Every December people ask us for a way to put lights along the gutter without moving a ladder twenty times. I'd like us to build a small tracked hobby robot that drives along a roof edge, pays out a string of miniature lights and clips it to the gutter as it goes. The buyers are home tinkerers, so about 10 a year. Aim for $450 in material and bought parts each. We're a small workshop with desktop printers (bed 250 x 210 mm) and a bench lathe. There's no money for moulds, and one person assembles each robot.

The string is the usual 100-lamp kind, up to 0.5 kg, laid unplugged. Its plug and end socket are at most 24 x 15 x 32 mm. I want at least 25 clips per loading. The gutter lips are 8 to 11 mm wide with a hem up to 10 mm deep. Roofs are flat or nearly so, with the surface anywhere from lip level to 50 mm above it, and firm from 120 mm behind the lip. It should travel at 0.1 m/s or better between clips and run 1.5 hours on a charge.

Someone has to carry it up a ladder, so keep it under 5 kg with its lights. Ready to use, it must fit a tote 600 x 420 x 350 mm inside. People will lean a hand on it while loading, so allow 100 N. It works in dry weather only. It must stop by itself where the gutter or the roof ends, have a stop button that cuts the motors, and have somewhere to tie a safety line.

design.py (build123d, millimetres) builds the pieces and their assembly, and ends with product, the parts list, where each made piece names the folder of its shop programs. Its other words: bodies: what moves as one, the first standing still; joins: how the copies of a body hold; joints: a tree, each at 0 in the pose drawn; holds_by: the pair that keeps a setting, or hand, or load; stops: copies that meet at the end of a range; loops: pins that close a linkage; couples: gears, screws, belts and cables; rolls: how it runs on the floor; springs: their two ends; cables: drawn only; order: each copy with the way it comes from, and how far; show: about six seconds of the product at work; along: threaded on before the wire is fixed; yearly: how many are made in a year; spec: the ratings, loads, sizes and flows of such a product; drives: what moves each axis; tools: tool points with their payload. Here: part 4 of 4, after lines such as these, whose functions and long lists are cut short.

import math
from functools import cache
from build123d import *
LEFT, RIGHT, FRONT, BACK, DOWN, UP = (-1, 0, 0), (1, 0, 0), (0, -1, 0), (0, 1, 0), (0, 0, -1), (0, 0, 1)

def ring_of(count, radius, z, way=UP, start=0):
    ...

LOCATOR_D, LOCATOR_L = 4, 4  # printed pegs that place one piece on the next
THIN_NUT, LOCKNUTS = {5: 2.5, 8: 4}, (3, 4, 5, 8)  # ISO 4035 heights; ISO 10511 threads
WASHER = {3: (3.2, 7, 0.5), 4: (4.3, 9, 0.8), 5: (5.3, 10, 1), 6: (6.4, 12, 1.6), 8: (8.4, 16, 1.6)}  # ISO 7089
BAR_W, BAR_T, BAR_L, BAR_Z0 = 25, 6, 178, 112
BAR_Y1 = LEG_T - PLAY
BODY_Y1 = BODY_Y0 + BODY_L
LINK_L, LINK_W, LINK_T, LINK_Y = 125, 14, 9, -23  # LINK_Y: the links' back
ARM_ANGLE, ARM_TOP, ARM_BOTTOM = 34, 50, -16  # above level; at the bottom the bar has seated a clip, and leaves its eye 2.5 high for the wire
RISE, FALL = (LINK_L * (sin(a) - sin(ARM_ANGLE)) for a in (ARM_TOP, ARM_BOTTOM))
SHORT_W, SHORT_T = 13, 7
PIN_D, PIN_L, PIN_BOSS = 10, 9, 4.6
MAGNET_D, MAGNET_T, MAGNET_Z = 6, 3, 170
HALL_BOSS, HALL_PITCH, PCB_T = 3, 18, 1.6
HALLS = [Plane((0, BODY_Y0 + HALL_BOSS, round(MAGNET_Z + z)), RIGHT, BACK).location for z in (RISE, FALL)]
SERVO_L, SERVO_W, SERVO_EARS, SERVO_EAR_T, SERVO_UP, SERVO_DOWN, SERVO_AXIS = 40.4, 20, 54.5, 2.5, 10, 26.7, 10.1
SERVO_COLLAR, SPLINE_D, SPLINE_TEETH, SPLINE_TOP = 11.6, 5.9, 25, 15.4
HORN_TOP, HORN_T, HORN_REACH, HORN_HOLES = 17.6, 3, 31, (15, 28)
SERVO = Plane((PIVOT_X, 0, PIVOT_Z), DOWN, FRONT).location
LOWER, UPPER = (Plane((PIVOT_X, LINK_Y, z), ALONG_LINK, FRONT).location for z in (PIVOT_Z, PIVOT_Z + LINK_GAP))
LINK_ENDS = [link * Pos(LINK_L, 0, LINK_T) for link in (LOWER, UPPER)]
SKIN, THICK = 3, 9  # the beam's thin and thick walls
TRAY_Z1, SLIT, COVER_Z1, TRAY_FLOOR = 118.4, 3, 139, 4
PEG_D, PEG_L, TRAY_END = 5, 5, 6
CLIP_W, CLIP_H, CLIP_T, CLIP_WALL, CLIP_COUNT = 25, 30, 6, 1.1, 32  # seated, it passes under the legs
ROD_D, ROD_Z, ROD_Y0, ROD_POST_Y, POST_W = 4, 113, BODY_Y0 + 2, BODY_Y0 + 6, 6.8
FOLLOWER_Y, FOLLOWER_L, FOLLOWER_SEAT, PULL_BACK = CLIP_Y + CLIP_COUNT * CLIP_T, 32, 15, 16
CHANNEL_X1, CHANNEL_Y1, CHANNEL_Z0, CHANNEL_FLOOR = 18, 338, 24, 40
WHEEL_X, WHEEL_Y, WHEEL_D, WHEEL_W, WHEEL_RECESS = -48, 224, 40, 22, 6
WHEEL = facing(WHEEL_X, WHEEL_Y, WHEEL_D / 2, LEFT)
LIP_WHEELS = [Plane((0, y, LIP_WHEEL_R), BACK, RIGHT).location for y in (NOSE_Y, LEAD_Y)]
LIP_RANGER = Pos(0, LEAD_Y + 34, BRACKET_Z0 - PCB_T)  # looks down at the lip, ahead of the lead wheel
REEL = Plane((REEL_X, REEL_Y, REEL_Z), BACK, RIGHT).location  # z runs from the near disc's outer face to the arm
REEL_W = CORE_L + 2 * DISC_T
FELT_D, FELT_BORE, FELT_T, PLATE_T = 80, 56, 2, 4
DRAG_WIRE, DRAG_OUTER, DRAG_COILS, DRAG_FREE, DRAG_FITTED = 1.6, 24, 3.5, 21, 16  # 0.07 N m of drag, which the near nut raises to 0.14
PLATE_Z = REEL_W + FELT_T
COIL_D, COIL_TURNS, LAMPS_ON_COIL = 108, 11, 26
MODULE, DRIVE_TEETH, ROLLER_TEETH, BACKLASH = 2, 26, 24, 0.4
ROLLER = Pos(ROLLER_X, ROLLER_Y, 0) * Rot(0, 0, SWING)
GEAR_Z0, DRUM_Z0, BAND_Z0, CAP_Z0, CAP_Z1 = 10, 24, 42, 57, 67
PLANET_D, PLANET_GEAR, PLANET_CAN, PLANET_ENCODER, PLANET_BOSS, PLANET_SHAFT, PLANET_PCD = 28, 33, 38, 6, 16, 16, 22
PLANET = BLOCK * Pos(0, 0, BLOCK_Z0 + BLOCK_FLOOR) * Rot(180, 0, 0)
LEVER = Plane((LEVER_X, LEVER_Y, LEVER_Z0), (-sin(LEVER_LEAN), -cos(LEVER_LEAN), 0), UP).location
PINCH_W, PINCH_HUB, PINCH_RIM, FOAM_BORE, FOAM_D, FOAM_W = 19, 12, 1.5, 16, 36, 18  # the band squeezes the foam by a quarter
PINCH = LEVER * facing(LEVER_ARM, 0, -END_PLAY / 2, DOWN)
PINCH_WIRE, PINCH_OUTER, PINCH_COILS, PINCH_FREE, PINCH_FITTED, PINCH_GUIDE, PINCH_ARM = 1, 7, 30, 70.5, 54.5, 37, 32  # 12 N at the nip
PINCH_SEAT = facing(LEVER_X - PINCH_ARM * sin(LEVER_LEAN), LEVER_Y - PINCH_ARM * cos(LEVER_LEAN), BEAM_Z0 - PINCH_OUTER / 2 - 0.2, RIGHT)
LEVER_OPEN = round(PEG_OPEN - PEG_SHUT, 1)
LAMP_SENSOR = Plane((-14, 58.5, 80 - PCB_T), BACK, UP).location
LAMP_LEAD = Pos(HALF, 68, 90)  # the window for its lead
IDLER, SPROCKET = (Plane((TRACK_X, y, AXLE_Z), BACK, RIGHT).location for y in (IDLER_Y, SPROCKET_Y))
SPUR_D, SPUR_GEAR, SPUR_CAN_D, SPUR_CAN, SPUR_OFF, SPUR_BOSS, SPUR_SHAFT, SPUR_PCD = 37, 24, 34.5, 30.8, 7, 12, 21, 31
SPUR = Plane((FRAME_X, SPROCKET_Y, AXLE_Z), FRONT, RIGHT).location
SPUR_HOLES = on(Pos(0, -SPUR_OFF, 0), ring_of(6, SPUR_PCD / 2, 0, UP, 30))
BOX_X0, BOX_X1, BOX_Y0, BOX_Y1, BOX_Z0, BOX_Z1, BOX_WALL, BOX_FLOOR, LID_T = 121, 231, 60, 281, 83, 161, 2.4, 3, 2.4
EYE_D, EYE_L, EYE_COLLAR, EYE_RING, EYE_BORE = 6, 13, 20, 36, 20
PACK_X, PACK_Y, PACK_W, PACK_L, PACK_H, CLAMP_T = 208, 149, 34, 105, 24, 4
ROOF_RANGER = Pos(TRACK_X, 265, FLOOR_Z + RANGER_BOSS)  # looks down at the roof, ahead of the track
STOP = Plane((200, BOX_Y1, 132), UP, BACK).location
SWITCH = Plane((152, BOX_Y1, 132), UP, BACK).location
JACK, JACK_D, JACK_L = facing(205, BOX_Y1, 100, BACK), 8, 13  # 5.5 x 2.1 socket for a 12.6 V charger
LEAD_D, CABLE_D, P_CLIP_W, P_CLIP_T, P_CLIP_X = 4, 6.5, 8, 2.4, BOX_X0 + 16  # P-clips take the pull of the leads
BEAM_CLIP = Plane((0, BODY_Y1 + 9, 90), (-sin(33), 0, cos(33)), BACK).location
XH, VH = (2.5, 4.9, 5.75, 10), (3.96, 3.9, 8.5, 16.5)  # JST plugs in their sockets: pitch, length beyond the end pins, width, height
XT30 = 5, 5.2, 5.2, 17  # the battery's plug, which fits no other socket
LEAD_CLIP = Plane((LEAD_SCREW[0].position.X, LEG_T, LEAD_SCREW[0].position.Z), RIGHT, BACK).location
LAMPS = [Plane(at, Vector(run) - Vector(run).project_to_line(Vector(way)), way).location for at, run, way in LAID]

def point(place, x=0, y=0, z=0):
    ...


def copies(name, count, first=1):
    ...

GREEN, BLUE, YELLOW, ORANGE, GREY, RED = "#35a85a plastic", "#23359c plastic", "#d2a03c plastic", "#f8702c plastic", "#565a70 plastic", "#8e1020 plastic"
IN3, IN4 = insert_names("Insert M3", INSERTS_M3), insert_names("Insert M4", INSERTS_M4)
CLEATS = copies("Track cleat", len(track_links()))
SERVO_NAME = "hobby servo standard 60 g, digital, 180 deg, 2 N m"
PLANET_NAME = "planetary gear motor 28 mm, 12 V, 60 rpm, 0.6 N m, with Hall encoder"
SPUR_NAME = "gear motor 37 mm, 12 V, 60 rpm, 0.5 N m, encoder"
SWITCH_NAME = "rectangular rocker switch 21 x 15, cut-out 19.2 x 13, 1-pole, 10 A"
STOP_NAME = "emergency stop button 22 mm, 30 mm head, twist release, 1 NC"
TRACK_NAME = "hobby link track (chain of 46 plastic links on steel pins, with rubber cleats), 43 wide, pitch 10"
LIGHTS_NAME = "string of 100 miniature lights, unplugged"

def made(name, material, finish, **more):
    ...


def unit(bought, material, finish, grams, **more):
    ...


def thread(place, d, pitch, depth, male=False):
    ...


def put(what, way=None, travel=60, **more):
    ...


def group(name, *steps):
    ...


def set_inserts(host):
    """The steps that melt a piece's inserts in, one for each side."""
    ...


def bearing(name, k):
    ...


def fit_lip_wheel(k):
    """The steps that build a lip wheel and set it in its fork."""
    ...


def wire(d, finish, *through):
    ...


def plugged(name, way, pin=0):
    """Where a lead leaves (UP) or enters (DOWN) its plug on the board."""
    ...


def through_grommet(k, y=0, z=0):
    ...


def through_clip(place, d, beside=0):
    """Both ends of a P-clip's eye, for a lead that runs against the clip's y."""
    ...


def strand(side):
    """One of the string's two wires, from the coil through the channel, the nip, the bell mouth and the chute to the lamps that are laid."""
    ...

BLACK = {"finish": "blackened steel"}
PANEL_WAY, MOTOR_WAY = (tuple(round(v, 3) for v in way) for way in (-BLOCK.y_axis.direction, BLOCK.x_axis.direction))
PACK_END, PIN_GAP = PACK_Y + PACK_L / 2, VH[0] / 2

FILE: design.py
# Rails. Battery: 11.1 V, 2.2 Ah, through its XT30 plug, the 7.5 A fuse and the main switch; it feeds the Wi-Fi module (0.2 A), which gives 3.3 V for all sensors.
# Charging: 12.6 V, 1 A from the jack to the charge lead of the pack's protection board.
# Motor rail: 11.1 V, 4.7 A at most, behind the stop button. Servo rail: 6.8 V, 3 A, stepped down from the motor rail.
# Track motor and encoder: H-bridge U1, limited to 2 A, six-core lead. Roller motor and encoder: H-bridge U2, limited to 0.85 A, the dark red lead.
# Servo: converter U3, whose current limit is set so that the servo gives 1.4 N m, and one pulse output, flat three-core lead in a four-way plug. Hall switches: two inputs. Lamp sensor: one analogue input.
# Edge sensors and the tilt sensor U4: the I2C bus. The leads between box and body hang in loops that let the bridge rise and slide out fully.
CABLES = [
    *[wire(2.2, colour, ((PACK_X - 11 + side * PIN_GAP, PACK_END, 102), BACK), ((PACK_X - 11 + side * PIN_GAP, PACK_END + 11, 114), UP), ((183, 210, 133 + side * PIN_GAP), (-1, -0.2, 0)), plugged("battery", DOWN, side * XT30[0] / 2))
      for side, colour in ((1, "red plastic"), (-1, "black plastic"))],
    *[wire(1.6, colour, ((PACK_X + 10 + side * PIN_GAP, PACK_END, 100), BACK), ((PACK_X + 10 + side * PIN_GAP, PACK_END + 20, 100), BACK), ((JACK.position.X + side * PIN_GAP, BOX_Y1 - JACK_L, JACK.position.Z), BACK))
      for side, colour in ((1, "red plastic"), (-1, "black plastic"))],
    *[wire(2.2, "red plastic", plugged("switches", UP, side * PIN_GAP - VH[0]), ((146 - side * PIN_GAP, 226, 137 - side * PIN_GAP), (0.2, 1, 0.1)), (point(SWITCH, tab, 0, -20), BACK))
      for side, tab in ((-1, 7), (1, 0))],
    *[wire(2.2, "red plastic", plugged("switches", UP, side * PIN_GAP + VH[0]), ((170 + 3 * side, 217 - side, 129), (0.9, 0.4, 0)), (point(STOP, 0, 14 * side, -46), BACK)) for side in (-1, 1)],
    wire(CABLE_D, "#5a1c28 rubber", plugged("roller", UP), ((174, 198, 146), (-0.2, 1, -0.1)), *through_grommet(1), ((95, 245, 127), (-0.8, 0.7, 0)), ((80, 295, 116), (-0.4, 1, 0)), ((62, 311, 122), (-1, 0.2, 0.4)), ((21, 298, 122), (-0.8, -0.2, -0.6)),
         *through_clip(BEAM_CLIP, CABLE_D), ((-28, 303, 84), (-1, -0.05, -0.45)), ((-58, 280, 76), (-0.3, -1, 0.1)), ((-68, 226, 86), (-0.2, -1, 0.25)), ((-82, 160, 103), (-0.2, -1, 0.2)), (point(PLANET, 0, -8, -PLANET_GEAR - PLANET_CAN - PLANET_ENCODER - 2), PANEL_WAY)),
    wire(LEAD_D, "black rubber", plugged("track", UP), ((180, 209, 123), BACK), ((170, 242, 112), (-0.6, 0.8, -0.1)), *through_grommet(2, -1.2), ((80, 244, 112), (-0.7, -0.4, -0.5)), ((62, 226, 58), (0, -0.3, -1)),
         (point(SPUR, -11, -SPUR_OFF, -SPUR_GEAR - SPUR_CAN - 9.5), RIGHT)),
    *[wire(1.2, colour, plugged("servo", UP, (k - 0.5) * XH[0]), ((166, 112, 124 + 1.2 * k), (-0.5, -0.9, 0)), *through_grommet(0, 2.3, 1.2 * k), ((90 - 1.2 * k, 95, 101), (-0.4, 0.3, -0.9)),
           ((90 - 1.2 * k, 87, 67), (0.1, -0.7, -0.6)), ((88 - 1.2 * k, 47, 55), (-0.3, -1, 0)), *through_clip(LEAD_CLIP, LEAD_D, -1.2 * k), (point(SERVO, SERVO_AXIS, -1.2 * k, 4 - SERVO_DOWN), UP))
      for k, colour in ((-1, "#4a2418 plastic"), (0, "red plastic"), (1, "orange plastic"))],
    wire(2.4, "black rubber", plugged("top", UP), ((169, 100, 124), (-0.6, -0.8, 0)), *through_grommet(0, -0.35, 1.95), ((91, 82, 122), (-1, 0.1, -0.1)), ((57, 84, 122), (-0.9, 0, 0.3)),
         ((16, 64, 180), (-0.4, -0.4, 0.6)), (point(HALLS[0], z=PCB_T + 6), FRONT)),
    wire(2.4, "black rubber", plugged("bottom", UP), ((170, 89, 119), (-0.7, -0.7, -0.2)), *through_grommet(0, -0.35, -1.95), ((92, 87, 113), (-0.8, 0.6, -0.1)), ((62, 113, 85), (-0.5, -0.4, -0.8)),
         ((52, 68, 70), (-0.2, -1, -0.1)), ((22, 38, 66), (-1, -0.15, 0)), (point(HALLS[1], z=PCB_T + 6), FRONT)),
    wire(2.4, "black rubber", plugged("lamp", UP), ((172, 122, 132), (-0.3, -1, 0)), ((160, 86, 124), (-0.7, -0.6, -0.4)), *through_grommet(0, -2), ((99, 83, 119), (-0.9, 0.4, 0.2)), ((70, 119, 105), (-0.5, 0.1, -0.9)),
         ((56, 89, 83), (-0.4, -0.9, 0.1)), (point(LAMP_LEAD, 4), LEFT), (point(LAMP_LEAD, -THICK - 4), LEFT), ((-4, 61, 94), (-1, -0.3, 0)), (point(LAMP_SENSOR, z=PCB_T + 6), DOWN)),
    wire(2.4, "grey plastic", plugged("lip edge", UP), ((150, 116, 140), (0.8, 0.6, 0)), ((220, 180, 126), (0.2, 1, -0.1)), ((219, 244, 113), (-0.2, 1, 0)), ((190, 259, 113), LEFT), *through_grommet(2, 2),
         ((91, 270, 113), (-0.8, 0.6, -0.1)), ((94, 343, 75), (0, 0.3, -0.9)), ((62, 339, 28), (-0.9, -0.3, -0.4)), *[(point(LIP_RANGER, x, -0.8, PCB_T + 8.8), LEFT) for x in (CHANNEL_X1 + 4, 8)],
         (point(LIP_RANGER, 0, -0.8, PCB_T + 6), (-0.8, 0, -0.6))),
    wire(2.4, "grey plastic", plugged("roof edge", UP), ((150, 138, 132), (0.8, 0.6, 0)), ((214, 188, 124), (0.2, 1, -0.1)), ((212, 246, 109), (-0.3, 1, -0.1)), ((186, 264, 108), LEFT), (point(ROOF_RANGER, z=PCB_T + 6), DOWN)),
    strand(1), strand(-1),
]

product = {
    "name": "Jolly Bot, tracked light-string hanging robot",
    "yearly": 10,
    "pieces": {
        **dict(made(name, "PETG", finish) for finish, names in {
            GREEN: ["Left leg", "Right leg", "Back plate", "Beam", "Bridge", "Box", "Battery clamp"],
            BLUE: ["Tray", "Cover", "Lid", "Wheel bracket", "Nose fork", "Skid", "Rear wheel"],
            YELLOW: ["String channel", "Reel arm", "Near disc", "Far disc", "Reel core", "Drag plate"],
            ORANGE: ["Lower link", "Upper link", "Short link", "Catch", "Follower", "Toothed roller", "Pinch lever"],
            GREY: ["Bar", "Carriage", "Sprocket half"],
            RED: ["Motor block", "Motor panel"],
            "#1c1e22 plastic": ["Roller arm", "Pinch roller", "Idler half", "Lip wheel half"],
            "#e8900e plastic": ["Roller gear"],
            "#d8d4b4 plastic": ["Roller drum"],
            "white plastic": ["Roller cap"],
            "#b4c83c plastic": ["Lower guide"],
        }.items() for name in names),
        **dict(made(name, "brass C360", "brass") for name in ["Short sleeve", "Pivot sleeve", "Wheel sleeve", "Pinch sleeve", "Reel collar", "Roller foot", "Roller collar", "Idler collar"]),
        **dict(made(name, "aluminium 6061-T6", "aluminium") for name in ["Roller spacer", "Idler standoff", "Idler spacer", "Lip spacer"]),
        **dict([
            made("Clip", "PETG", "white plastic"),
            made("Slide pin", "brass C360", "brass"),
            made("Hub", "aluminium 6061-T6", "aluminium"),
            made("Reel axle", "stainless steel 303", "stainless steel"),
            made("Ballast", "stainless steel 303", "stainless steel"),
            made("Feed rod", "stainless steel 304", "stainless steel"),
            made("Feed spring", "stainless steel 304", "stainless steel"),
            made("Pinch spring", "stainless steel 304", "stainless steel"),
            made("Drag spring", "stainless steel 304", "stainless steel"),
            made("Felt washer", "felt", "grey felt"),
            made("Pinch tyre", "foam", "black foam"),
            made("Track frame", "aluminium 5052-H32", "#5c5650 anodised aluminium"),
            made("Controller board", "FR4", "green"),
        ]),
        **{name: {"bought": size} for name, size in {
            "Back screw": "ISO10642 M4x12", "Leg screw": "ISO10642 M3x10", "Sensor screw": "TAPPING 2.2x6.5", "Lead screw": "ISO7045 M3x20", "Horn screw": "ISO7045 M3x6",
            "Link screw": "ISO10642 M3x16", "Pin screw": "ISO7045 M3x30", "Bar screw": "ISO10642 M3x16", "Tray screw": "ISO4762 M3x8", "Channel screw": "ISO10642 M3x45",
            "Bracket screw": "ISO10642 M4x16", "Arm screw": "ISO4762 M4x30", "Reel screw": "ISO10642 M4x60", "Web screw": "ISO4762 M4x60", "Panel screw": "TAPPING 2.2x6.5",
            "Roller motor screw": "ISO10642 M3x8", "Set screw": "ISO4026 M4x8", "Gear screw": "ISO10642 M3x20", "Drum screw": "ISO4762 M3x50", "Guide screw": "ISO10642 M3x10",
            "Bridge screw": "ISO4762 M4x16", "Bridge bolt": "ISO4762 M5x30", "Lid screw": "ISO7045 M3x8", "Frame screw": "ISO4762 M4x8", "Track motor screw": "ISO7045 M3x5",
            "Sprocket screw": "ISO4762 M3x30", "Clamp screw": "ISO7045 M3x10", "Board screw": "ISO7045 M3x6", "Clip screw": "ISO7045 M3x8", "Pinch screw": "ISO4762 M4x20",
            "Ballast screw": "ISO4762 M4x20", "Skid screw": "ISO10642 M3x12",
            "Lip axle": "ISO4762 M4x40", "Dowel": "ISO2338 4x10", "Charge jack": "JACK 5.5x2.1", "Jack nut": "ISO4035 M8x1",
            "Nut M5": "ISO4035 M5", "Nut M6": "ISO4032 M6", "Nut M8": "ISO4032 M8", "Insert M3": "INSERT M3x5", "Insert M4": "INSERT M4x6", "Magnet": "MAGNET 6x3",
            **{f"Locknut M{d}": f"ISO10511 M{d}" for d in LOCKNUTS}, **{f"Washer M{d}": f"ISO7089 M{d}" for d in WASHER},
            **{f"{where} bearing{ring}": f"BEARING {size}" for where, size in (("Reel", 608), ("Roller", 625), ("Idler", 624), ("Lip", 624)) for ring in ("", " inner ring")},
        }.items()},
        **{name: {"bought": size, **BLACK} for name, size in {
            "Servo screw": "ISO7045 M3x8", "Pivot screw": "ISO4762 M4x50", "Catch screw": "ISO7045 M3x14", "Wheel screw": "ISO4762 M4x25", "Block screw": "ISO4762 M3x20",
            "Roller bolt": "ISO4762 M5x90", "Idler bolt": "ISO4762 M4x55", "Black washer": "ISO7089 M4",
        }.items()},
        "Servo": unit(SERVO_NAME, "pa6, glass-filled", "black plastic", 58.8),
        "Servo output": unit(SERVO_NAME, "brass", "brass", 1.2, threads=[thread(Pos(0, 0, SPLINE_TOP), 3, 0.5, 4.8)]),
        "Servo horn": unit("aluminium servo horn, 25 teeth, double arm 64", "aluminium", "aluminium", 5, threads=[thread(Pos(x, 0, HORN_TOP), 3, 0.5, HORN_T) for x in HORN_HOLES]),
        "Roller motor": unit(PLANET_NAME, "steel", "blackened steel", 178, threads=[thread(place, 3, 0.5, 5) for place in ring_of(4, PLANET_PCD / 2, 0, UP, 45)]),
        "Roller motor shaft": unit(PLANET_NAME, "steel C45", "steel", 5.3),
        "Solder tag": unit("tinned brass solder tag 2 x 0.5", "brass", "tin", 0.1),
        "Track motor": unit(SPUR_NAME, "steel", "zinc steel", 170, threads=[thread(place, 3, 0.5, 3) for place in SPUR_HOLES]),
        "Track motor shaft": unit(SPUR_NAME, "steel", "steel", 7),
        "Track": unit(TRACK_NAME, "pa6", "#24262a plastic", 97),
        "Track cleat": unit(TRACK_NAME, "rubber", "black rubber", 0.4),
        "Eye bolt": unit("eye bolt M6, 75 kg, steel C15E, zinc-plated", "forged steel C15E", "zinc steel", 45, threads=[thread(Pos(), EYE_D, 1, EYE_L, male=True)]),
        "Tyre": unit("flat rubber ring 35 x 40 x 8", "rubber", "black rubber", 2.8),
        "Roller band": unit("flat rubber ring 38 x 44 x 15, 45 across when stretched on", "rubber", "black rubber", 7),
        "Battery": unit("lithium polymer battery 11.1 V 2.2 Ah, with protection board and thermistor, balancer and charge lead", "lithium polymer", "blue plastic", 185),
        "Battery pad": unit("self-adhesive foam pad 12 x 20 x 3", "foam", "black foam", 0.1),
        "Hall switch": unit("Hall switch module 3.3 V, with three-way socket", "FR4", "blue plastic", 1.5),
        "Lamp sensor": unit("linear Hall sensor module 3.3 V, with three-way socket", "FR4", "blue plastic", 1.5),
        "Edge sensor": unit("time-of-flight range sensor module 3.3 V, with five-way socket", "FR4", "purple plastic", 2),
        "Battery plug": unit("XT30 plug and socket, 2 ways, 15 A", "pa66", "yellow plastic", 2),
        "Power plug": unit("JST VH plug and socket, 4 ways, 10 A", "pa66", "white plastic", 3),
        "Motor plug": unit("JST XH plug and socket, 6 ways, 3 A", "pa66", "white plastic", 1),
        "Servo plug": unit("JST XH plug and socket, 4 ways, 3 A", "pa66", "white plastic", 0.75),
        "Signal plug": unit("JST XH plug and socket, 3 ways, 3 A", "pa66", "white plastic", 0.6),
        "Sensor plug": unit("JST XH plug and socket, 5 ways, 3 A", "pa66", "white plastic", 0.9),
        "Grommet": unit("rubber grommet for a 12 mm hole, 12 x 8, 2 mm panel", "rubber", "black rubber", 1, flexible=True),
        "Lead clip": unit("nylon P-clip 4 mm, 8 wide, M3, black", "pa6", "black plastic", 0.4),
        "Cable clip": unit("nylon P-clip 6.5 mm, 8 wide, M3, black", "pa6", "black plastic", 0.5),
        "Main switch": unit(SWITCH_NAME, "pa66", "black plastic", 3),
        "Main switch rocker": unit(SWITCH_NAME, "pa66", "black plastic", 1),
        "Stop button": unit(STOP_NAME, "pa6", "black plastic", 14, threads=[thread(Pos(0, 0, -0.5), 22, 1.5, 12.5, male=True)]),
        "Stop button head": unit(STOP_NAME, "pa6", "red plastic", 9),
        "Stop button nut": unit(STOP_NAME, "pa6", "grey plastic", 4, threads=[thread(Pos(0, 0, -BOX_WALL), 22, 1.5, 6)]),
        "Stop button contacts": unit(STOP_NAME, "pa6", "grey plastic", 17),
        "Light coil": unit(LIGHTS_NAME, "copper wire in pvc", "#1c2e28 plastic", 300, prop=True),
        "End socket": unit(LIGHTS_NAME, "pvc", "#26443a plastic", 12, prop=True),
        "Coil bulb": unit(LIGHTS_NAME, "glass", "#e6dccc plastic", 0.3, prop=True),
        "Lamp socket": unit(LIGHTS_NAME, "pvc", "#26443a plastic", 1, prop=True),
        "Lamp bulb": unit(LIGHTS_NAME, "glass", "#e6dccc plastic", 0.3, prop=True),
    },
    "bodies": {
        "frame": ["Beam-1"],
        "lower link": ["Lower link-1", "Servo output-1", "Servo horn-1", "Horn screw-1", *copies("Link screw", 2), "Slide pin-1", "Pin screw-1", "Short sleeve-1", "Washer M3-1"],
        "upper link": ["Upper link-1", "Slide pin-2", "Pin screw-2", "Short sleeve-2", "Washer M3-2"],
        "short link": ["Short link-1"],
        "carriage": ["Carriage-1", "Bar-1", "Magnet-1", *copies("Bar screw", 2), *IN3["Carriage"]],
        "follower": ["Follower-1"],
        "reel": ["Reel core-1", "Near disc-1", "Far disc-1", "Light coil-1", "End socket-1", *copies("Coil bulb", LAMPS_ON_COIL), *copies("Reel screw", 3), *copies("Reel bearing", 2), *IN4["Near disc"]],
        "rear wheel": ["Rear wheel-1", "Tyre-1"],
        **{name: [*copies("Lip wheel half", 2, first), *copies("Lip bearing", 2, first)] for name, first in (("nose wheel", 1), ("lead wheel", 3))},
        "toothed roller": ["Toothed roller-1", "Roller motor shaft-1", "Hub-1", "Set screw-1", *copies("Gear screw", 3)],
        "banded roller": ["Roller drum-1", "Roller gear-1", "Roller band-1", "Roller cap-1", *copies("Drum screw", 3), *copies("Roller bearing", 2), *IN3["Roller cap"]],
        "pinch lever": ["Pinch lever-1", "Magnet-2", "Pinch sleeve-1", "Black washer-4", "Pinch screw-1", *IN4["Pinch lever"]],
        "pinch roller": ["Pinch roller-1", "Pinch tyre-1"],
        "sprocket": [*copies("Sprocket half", 2), "Track motor shaft-1", "Hub-2", "Set screw-2", *copies("Sprocket screw", 3)],
        "idler": [*copies("Idler half", 2), *copies("Idler bearing", 2)],
        "rocker": ["Main switch rocker-1"],
        "stop head": ["Stop button head-1"],
    },
    "joins": [  # screws in metal threads that have no locknut get a threadlocker that is safe on plastics
        *[[name, f"{host}-1", "press"] for table in (IN3, IN4) for host, names in table.items() for name in names],  # the knurled inserts are melted in, not pressed cold
        ["Magnet-1", "Bar-1", "glue"], ["Magnet-2", "Pinch lever-1", "glue"], ["Feed rod-1", "Tray-1", "glue"], ["Felt washer-1", "Drag plate-1", "glue"], *[[name, "Box-1", "glue"] for name in copies("Dowel", 2)],
        ["Tyre-1", "Rear wheel-1", "press"], ["Pinch tyre-1", "Pinch roller-1", "press"], *[[name, "Battery clamp-1", "glue"] for name in copies("Battery pad", 2)],
        ["Cover-1", "Catch-1", "snap"], ["Cover-1", "Catch-2", "snap"], ["Main switch-1", "Box-1", "snap"], *[[name, "Box-1", "snap"] for name in copies("Grommet", 3)],
        *[[name, "Reel core-1", "press"] for name in copies("Reel bearing", 2)],
        ["Roller bearing-1", "Roller gear-1", "press"], ["Roller bearing-2", "Roller cap-1", "press"], ["Roller band-1", "Roller drum-1", "press"],
        ["Idler bearing-1", "Idler half-1", "press"], ["Idler bearing-2", "Idler half-2", "press"], ["Idler half-1", "Idler half-2", "glue"],
        *[[f"Lip bearing-{k}", f"Lip wheel half-{k}", "press"] for k in range(1, 5)], *[[*copies("Lip wheel half", 2, first), "glue"] for first in (1, 3)],
        *[[name, "Roller motor-1", "solder"] for name in copies("Solder tag", 2)],
        *[[name, "Track-1", "glue"] for name in CLEATS],  # bonded on as the track is sold
        *[[name, "Controller board-1", "solder"] for kind, count in (("Battery", 1), ("Power", 1), ("Motor", 2), ("Servo", 1), ("Signal", 3), ("Sensor", 2)) for name in copies(f"{kind} plug", count)],  # only the socket is soldered, and its plug pulls out
    ],
    "joints": [
        {"name": "arm", "type": "hinge", "on": "frame", "moves": "lower link", "at": point(LOWER), "axis": BACK, "range": [ARM_BOTTOM - ARM_ANGLE, ARM_TOP - ARM_ANGLE]},
        {"name": "upper pivot", "type": "hinge", "on": "frame", "moves": "upper link", "at": point(UPPER), "axis": BACK},
        {"name": "short link pivot", "type": "hinge", "on": "lower link", "moves": "short link", "at": point(LINK_ENDS[0], z=4), "axis": BACK},
        {"name": "slide", "type": "slide", "on": "frame", "moves": "carriage", "at": [0, BAR_Y1 - BAR_T / 2, MAGNET_Z], "axis": UP},
        # The range is that with a full magazine. As the clips go, the follower runs forward to EMPTY_Y, where it meets the back plate's stops
        {"name": "feed", "type": "slide", "on": "frame", "moves": "follower", "at": [0, FOLLOWER_Y, ROD_Z], "axis": BACK, "range": [0, PULL_BACK]},
        {"name": "reel", "type": "hinge", "on": "frame", "moves": "reel", "at": point(REEL, z=REEL_W / 2), "axis": RIGHT, "holds_by": ["Felt washer-1", "Far disc-1"]},
        {"name": "rear wheel", "type": "hinge", "on": "frame", "moves": "rear wheel", "at": point(WHEEL, z=WHEEL_W / 2), "axis": LEFT},
        *[{"name": name, "type": "hinge", "on": "frame", "moves": name, "at": point(wheel), "axis": LEFT} for name, wheel in zip(("nose wheel", "lead wheel"), LIP_WHEELS)],
        {"name": "toothed roller", "type": "hinge", "on": "frame", "moves": "toothed roller", "at": point(PLANET), "axis": UP},
        {"name": "banded roller", "type": "hinge", "on": "frame", "moves": "banded roller", "at": point(ROLLER, z=BAND_Z0), "axis": UP},
        {"name": "pinch", "type": "hinge", "on": "frame", "moves": "pinch lever", "at": point(LEVER, z=SHORT_T / 2), "axis": UP, "range": [0, LEVER_OPEN]},
        {"name": "pinch roller", "type": "hinge", "on": "pinch lever", "moves": "pinch roller", "at": point(PINCH, z=PINCH_W / 2), "axis": UP},
        {"name": "sprocket", "type": "hinge", "on": "frame", "moves": "sprocket", "at": point(SPROCKET), "axis": LEFT},
        {"name": "idler", "type": "hinge", "on": "frame", "moves": "idler", "at": point(IDLER), "axis": LEFT},
        {"name": "main switch", "type": "hinge", "on": "frame", "moves": "rocker", "at": point(SWITCH, z=1), "axis": list(SWITCH.y_axis.direction), "range": [0, 20]},
        {"name": "stop button", "type": "slide", "on": "frame", "moves": "stop head", "at": point(STOP, z=39), "axis": FRONT, "range": [0, 5]},
    ],
    "stops": [
        {"joint": "feed", "at": 0, "between": ["Follower-1", f"Clip-{CLIP_COUNT}"]}, {"joint": "feed", "at": PULL_BACK, "between": ["Follower-1", "Tray-1"]},
        *[{"joint": "pinch", "at": angle, "between": ["Pinch lever-1", "Beam-1"]} for angle in (0, LEVER_OPEN)],
    ],
    "loops": [
        {"between": ["short link", "upper link"], "at": point(LINK_ENDS[1], z=4), "axis": BACK},
        {"between": ["carriage", "lower link"], "type": "slot", "along": RIGHT, "at": point(LINK_ENDS[0], z=-LINK_T - PIN_BOSS - PIN_L / 2), "axis": BACK},
    ],
    "couples": [
        {"follows": "banded roller", "drive": "toothed roller", "ratio": -DRIVE_TEETH / ROLLER_TEETH, "between": ["Roller gear-1", "Toothed roller-1"]},
        {"follows": "pinch roller", "drive": "banded roller", "between": ["Pinch tyre-1", "Roller band-1"], "friction": True},
        {"follows": "idler", "drive": "sprocket", "between": ["Idler half-1", "Sprocket half-1"], "belt": "Track-1"},
        {"follows": "idler", "drive": "sprocket", "between": ["Idler half-2", "Sprocket half-2"], "belt": "Track-1"},
    ],
    "springs": [
        {"copy": "Feed spring-1", "from": ["frame", [0, BODY_Y1 - TRAY_END, ROD_Z]], "to": ["follower", [0, FOLLOWER_Y + FOLLOWER_SEAT, ROD_Z]]},
        {"copy": "Pinch spring-1", "from": ["frame", point(PINCH_SEAT, z=PINCH_FITTED)], "to": ["pinch lever", point(PINCH_SEAT)]},
        {"copy": "Drag spring-1", "from": ["frame", point(REEL, z=PLATE_Z + PLATE_T)], "to": ["frame", point(REEL, z=PLATE_Z + PLATE_T + DRAG_FITTED)]},
    ],
    "rolls": {"along": BACK, "wheels": [["rear wheel", "Tyre-1"], ["nose wheel", *copies("Lip wheel half", 2)], ["lead wheel", *copies("Lip wheel half", 2, 3)], ["sprocket", *copies("Sprocket half", 2)]], "driven_by": "sprocket"},
    "drives": [  # at 11.1 V, and within the bridges' current limits
        {"joint": "sprocket", "by": ["Track motor-1", "Track motor shaft-1"], "rated": 0.5, "peak": 1.6, "speed": 330},
        {"joint": "toothed roller", "by": ["Roller motor-1", "Roller motor shaft-1"], "rated": 0.6, "peak": 0.75, "speed": 330},
        {"joint": "arm", "by": ["Servo-1", "Servo output-1"], "rated": 0.7, "peak": 1.4, "speed": 300},
    ],
    "tools": [{"on": "Bar-1", "at": [0, BAR_Y1 - BAR_T / 2, BAR_Z0], "payload_kg": 0.01}, {"on": "Reel core-1", "at": point(REEL, z=REEL_W / 2), "payload_kg": 0.5}],
    "cables": CABLES,
    "order": [
        put("Beam-1"), *set_inserts("Beam"),
        group("magazine", put("Tray-1"), *set_inserts("Tray"),
              group("pusher", put("Follower-1"), put("Feed spring-1", BACK, 40)), put("@pusher", UP, 40), put("Feed rod-1", BACK, 280)),
        put("@magazine", UP, 40),
        group("back", put("Back plate-1"), *set_inserts("Back plate"), put(copies("Hall switch", 2), BACK, 20), put(copies("Sensor screw", 4), BACK, 20)),
        put("@back", FRONT), put(copies("Back screw", 4), FRONT, 20), put(copies("Tray screw", 6), DOWN),
        group("left", put("Left leg-1"), *set_inserts("Left leg")), put("@left", FRONT, 20),
        group("right", put("Right leg-1"), *set_inserts("Right leg"), put(["Servo-1", "Servo output-1"], FRONT, 40), put(copies("Servo screw", 4), FRONT, 20),
              put(copies("Ballast", 2), BACK, 30), put(copies("Ballast screw", 2), FRONT, 30),
              put("Lead clip-1", BACK, 20), put("Lead screw-1", FRONT, 30), put("Locknut M3-1", BACK, 20)),
        put("@right", FRONT, 40), put(copies("Leg screw", 8), BACK, 15),
        put("Lamp sensor-1", DOWN, 25), put(copies("Sensor screw", 2, 5), DOWN, 25), put("Pinch spring-1", LEFT, 70),
        group("lever", put("Pinch lever-1"), *set_inserts("Pinch lever"), put("Magnet-2", UP, 10), group("pinch", put("Pinch roller-1"), put("Pinch tyre-1", DOWN, 25), put("Pinch sleeve-1", UP, 15)),
              put("@pinch", DOWN, 20), put("Black washer-4", DOWN, 15), put("Pinch screw-1", DOWN, 30), put("Wheel sleeve-2", DOWN, 20)),
        put("@lever", DOWN, 40), put("Black washer-3", DOWN, 12), put("Wheel screw-2", DOWN, 30),
        group("plunger", put("Carriage-1"), *set_inserts("Carriage"), put("Bar-1", BACK, 20), put(copies("Bar screw", 2), BACK, 25), put("Magnet-1", BACK, 10)),
        put("@plunger", UP, 110),
        put("Servo horn-1", FRONT, 10), put("Horn screw-1", FRONT, 15),
        put("Washer M4-1", FRONT, 10), put("Pivot sleeve-1", FRONT, 10),
        group("links", put("Short link-1"), put(copies("Short sleeve", 2), FRONT, 12), put(copies("Pin screw", 2), FRONT, 35),
              put(copies("Washer M3", 2), BACK, 25), put(["Lower link-1", "Upper link-1"], BACK, 30), put(copies("Slide pin", 2), BACK, 15)),
        put("@links", FRONT, 45), put(copies("Link screw", 2), FRONT, 25),
        put("Black washer-1", FRONT, 10), put("Pivot screw-1", FRONT), put("Washer M4-2", BACK, 12), put("Locknut M4-1", BACK, 12),
        group("roller unit", put("Motor block-1"), *set_inserts("Motor block"), put(["Roller motor-1", "Roller motor shaft-1"], UP, 70), put(copies("Solder tag", 2), UP, 10), put(copies("Roller motor screw", 4), DOWN, 15),
              put("Motor panel-1", PANEL_WAY, 12), put(copies("Panel screw", 4), PANEL_WAY, 12), put("Hub-1", DOWN, 20), put("Set screw-1", MOTOR_WAY, 15),
              put("Toothed roller-1", DOWN, 30), put(copies("Gear screw", 3), DOWN, 30),
              group("black arm", put("Roller arm-1"), *set_inserts("Roller arm")), put("@black arm", UP, 45), put(copies("Block screw", 3), UP, 30)),
        put("@roller unit", LEFT, 80), put(copies("Web screw", 2), RIGHT, 70),
        group("bracket", put("Wheel bracket-1"), *set_inserts("Wheel bracket"), *fit_lip_wheel(1)),
        group("channel", put("String channel-1"), *set_inserts("String channel"), put("@bracket", DOWN, 50), put(copies("Bracket screw", 3), DOWN, 20),
              put("Edge sensor-1", DOWN, 15), put(copies("Sensor screw", 2, 7), DOWN, 15)),
        put("@channel", DOWN, 70), put(copies("Channel screw", 4), DOWN),
        group("nose", put("Nose fork-1"), *set_inserts("Nose fork"), *fit_lip_wheel(0)), put("@nose", DOWN, 30), put(copies("Bracket screw", 2, 4), DOWN, 20),
        put("Skid-1", DOWN, 15), put(copies("Skid screw", 2), DOWN, 15),
        group("banded", put("Roller cap-1"), *set_inserts("Roller cap"), put(bearing("Roller", 2), UP, 15),
              group("drum", put("Roller drum-1"), put("Roller band-1", UP, 25)), put("@drum", DOWN, 10), put("Roller spacer-1", DOWN, 55),
              group("gear", put("Roller gear-1"), put(bearing("Roller", 1), DOWN, 15)), put("@gear", DOWN, 20), put(copies("Drum screw", 3), DOWN), put("Roller collar-1", UP, 15)),
        put("@banded", DOWN, 85), put("Roller bolt-1", UP, 100), put("Roller foot-1", DOWN, 15), put("Lower guide-1", DOWN, 15), put("Nut M5-1", DOWN, 10), put(copies("Guide screw", 2), DOWN, 15),
        group("wheel", put("Rear wheel-1"), put("Tyre-1", RIGHT, 20), put("Wheel sleeve-1", LEFT, 30), put("Black washer-2", LEFT, 12)), put("@wheel", LEFT, 20), put("Wheel screw-1", LEFT, 35),
        put("Cable clip-4", BACK, 20), put("Clip screw-4", BACK, 20),
        put("Catch-1", BACK, 15), put("Catch-2", RIGHT, 15), put(copies("Catch screw", 2), BACK, 18), put(copies("Catch screw", 2, 3), RIGHT, 18),
        group("reel unit", put("Reel arm-1"),
              group("axle", put("Reel axle-1"), put("Nut M8-1", RIGHT, 35), put("Washer M8-2", RIGHT, 35)), put("@axle", LEFT, 35), put("Washer M8-1", RIGHT, 20), put("Locknut M8-1", RIGHT, 20),
              put("Drag spring-1", LEFT, 135), group("brake", put("Drag plate-1"), put("Felt washer-1", LEFT, 10)), put("@brake", LEFT, 140),
              group("spool", put("Reel core-1"), put(bearing("Reel", 1), LEFT, 15), put(bearing("Reel", 2), RIGHT, 15),
                    group("near", put("Near disc-1"), *set_inserts("Near disc")), put("@near", LEFT, 45), put("Far disc-1", RIGHT, 10), put(copies("Reel screw", 3), RIGHT, 70),
                    put(["Light coil-1", "End socket-1", *copies("Coil bulb", LAMPS_ON_COIL)], in_place="wound")),
              put("@spool", LEFT, 115), put("Reel collar-1", LEFT, 25), put("Locknut M8-2", LEFT, 20)),
        put("@reel unit", path=[[LOCATOR_L + 1, 0, 0], [0, 70, 0]]), put(copies("Arm screw", 3), RIGHT, 40),
        group("bridge", put("Bridge-1"), put("Eye bolt-1", UP, 20), put("Washer M6-1", DOWN, 15), put("Nut M6-1", DOWN, 15)),
        put("@bridge", RIGHT, 20), put(copies("Washer M4", 4, 5), RIGHT, 10), put(copies("Bridge screw", 4), RIGHT, 20),
        group("track side", put("Box-1"), *set_inserts("Box"), put(copies("Dowel", 2), DOWN, 12), put("Track frame-1", DOWN, 20), put(copies("Frame screw", 4), DOWN, 15),
              put(["Track motor-1", "Track motor shaft-1"], LEFT, 30), put(copies("Track motor screw", 4), RIGHT, 25), put("Hub-2", RIGHT, 25), put("Set screw-2", DOWN, 20),
              put("Sprocket half-1", RIGHT, 30), put("Sprocket half-2", RIGHT, 20), put(copies("Sprocket screw", 3), RIGHT, 40),
              put("Black washer-5", LEFT, 10), put("Idler bolt-1", LEFT, 65), put("Idler standoff-1", RIGHT),
              group("idler wheel", put("Idler half-1"), put(bearing("Idler", 1), LEFT, 12), put("Idler spacer-1", RIGHT, 25), put("Idler half-2", RIGHT, 25), put(bearing("Idler", 2), RIGHT, 12)),
              put("@idler wheel", RIGHT), put("Idler collar-1", RIGHT, 15), put("Locknut M4-2", RIGHT, 15),
              put(["Track-1", *CLEATS], in_place="wound"),  # laid round both wheels and closed with its last pin
              put("Edge sensor-2", UP, 80), put(copies("Sensor screw", 2, 9), UP, 80), put("Charge jack-1", BACK, 20), put("Jack nut-1", FRONT, 15),
              group("board", put("Controller board-1"), put(["Battery plug-1", "Power plug-1", *copies("Motor plug", 2), "Servo plug-1", *copies("Signal plug", 3), *copies("Sensor plug", 2)], UP, 15)),
              put("@board", UP, 70), put(copies("Board screw", 6), UP, 70), put("Battery-1", UP, 80),
              group("strap", put("Battery clamp-1"), put(copies("Battery pad", 2), DOWN, 10)), put("@strap", UP), put(copies("Clamp screw", 2), UP),
              put(copies("Grommet", 3), LEFT, 12), put(copies("Cable clip", 3), UP), put(copies("Clip screw", 3), UP),
              put(["Main switch-1", "Main switch rocker-1"], BACK, 30), put(["Stop button-1", "Stop button head-1"], BACK, 25),
              put("Stop button nut-1", FRONT, 20), put("Stop button contacts-1", UP, 50), put("Lid-1", UP, 15), put(copies("Lid screw", 4), UP, 15)),
        put("@track side", RIGHT, 70), put(copies("Washer M5", 2), UP, 10), put(copies("Bridge bolt", 2), UP, 40), put(copies("Washer M5", 2, 3), DOWN, 10), put(copies("Locknut M5", 2), DOWN, 10),
        *[put(name, path=[[0, 30, 0], [0, 0, 110]]) for name in copies("Clip", 4)], *[put(name, UP, 45) for name in copies("Clip", CLIP_COUNT - 4, 5)],
        put("Cover-1", path=[[0, 0, 25], [-60, 0, 0]]),
        *[put([f"Lamp socket-{k}", f"Lamp bulb-{k}"], UP, 30) for k in range(1, len(LAMPS) + 1)],
    ],
    "show": [
        {"move": {"sprocket": 300, "toothed roller": 340, "reel": -150}, "seconds": 1.4},
        {"move": {"arm": ARM_TOP - ARM_ANGLE}, "seconds": 0.5},
        {"move": {"arm": ARM_BOTTOM - ARM_ANGLE}, "seconds": 1.3},
        {"move": {"arm": 0}, "seconds": 1.1},
        {"move": {"sprocket": 600, "toothed roller": 680, "reel": -300}, "seconds": 1.4},
    ],
    "spec": {
        "grams": 3600,
        "volts": 11.1,
        "run_hours": 1.5,
        "work": [{"drive": "arm", "by": "motor", "out": "slide", "travel": round(RISE - FALL), "newtons": 6.5, "rated": 1400}],  # the servo's limited peak, for the moment in which a clip snaps on
        "loads": [  # each drive at its peak, a full reel, and a hand that leans on the magazine
            {"joint": "arm", "newton_metres": 1.4}, {"joint": "sprocket", "newton_metres": 1.6}, {"joint": "toothed roller", "newton_metres": 0.75},
            {"on": "Reel core-1", "newtons": 5, "way": DOWN, "at": point(REEL, z=REEL_W / 2)}, {"on": "Cover-1", "newtons": 100, "way": DOWN, "at": [0, WHEEL_Y, COVER_Z1]},
        ],
    },
}
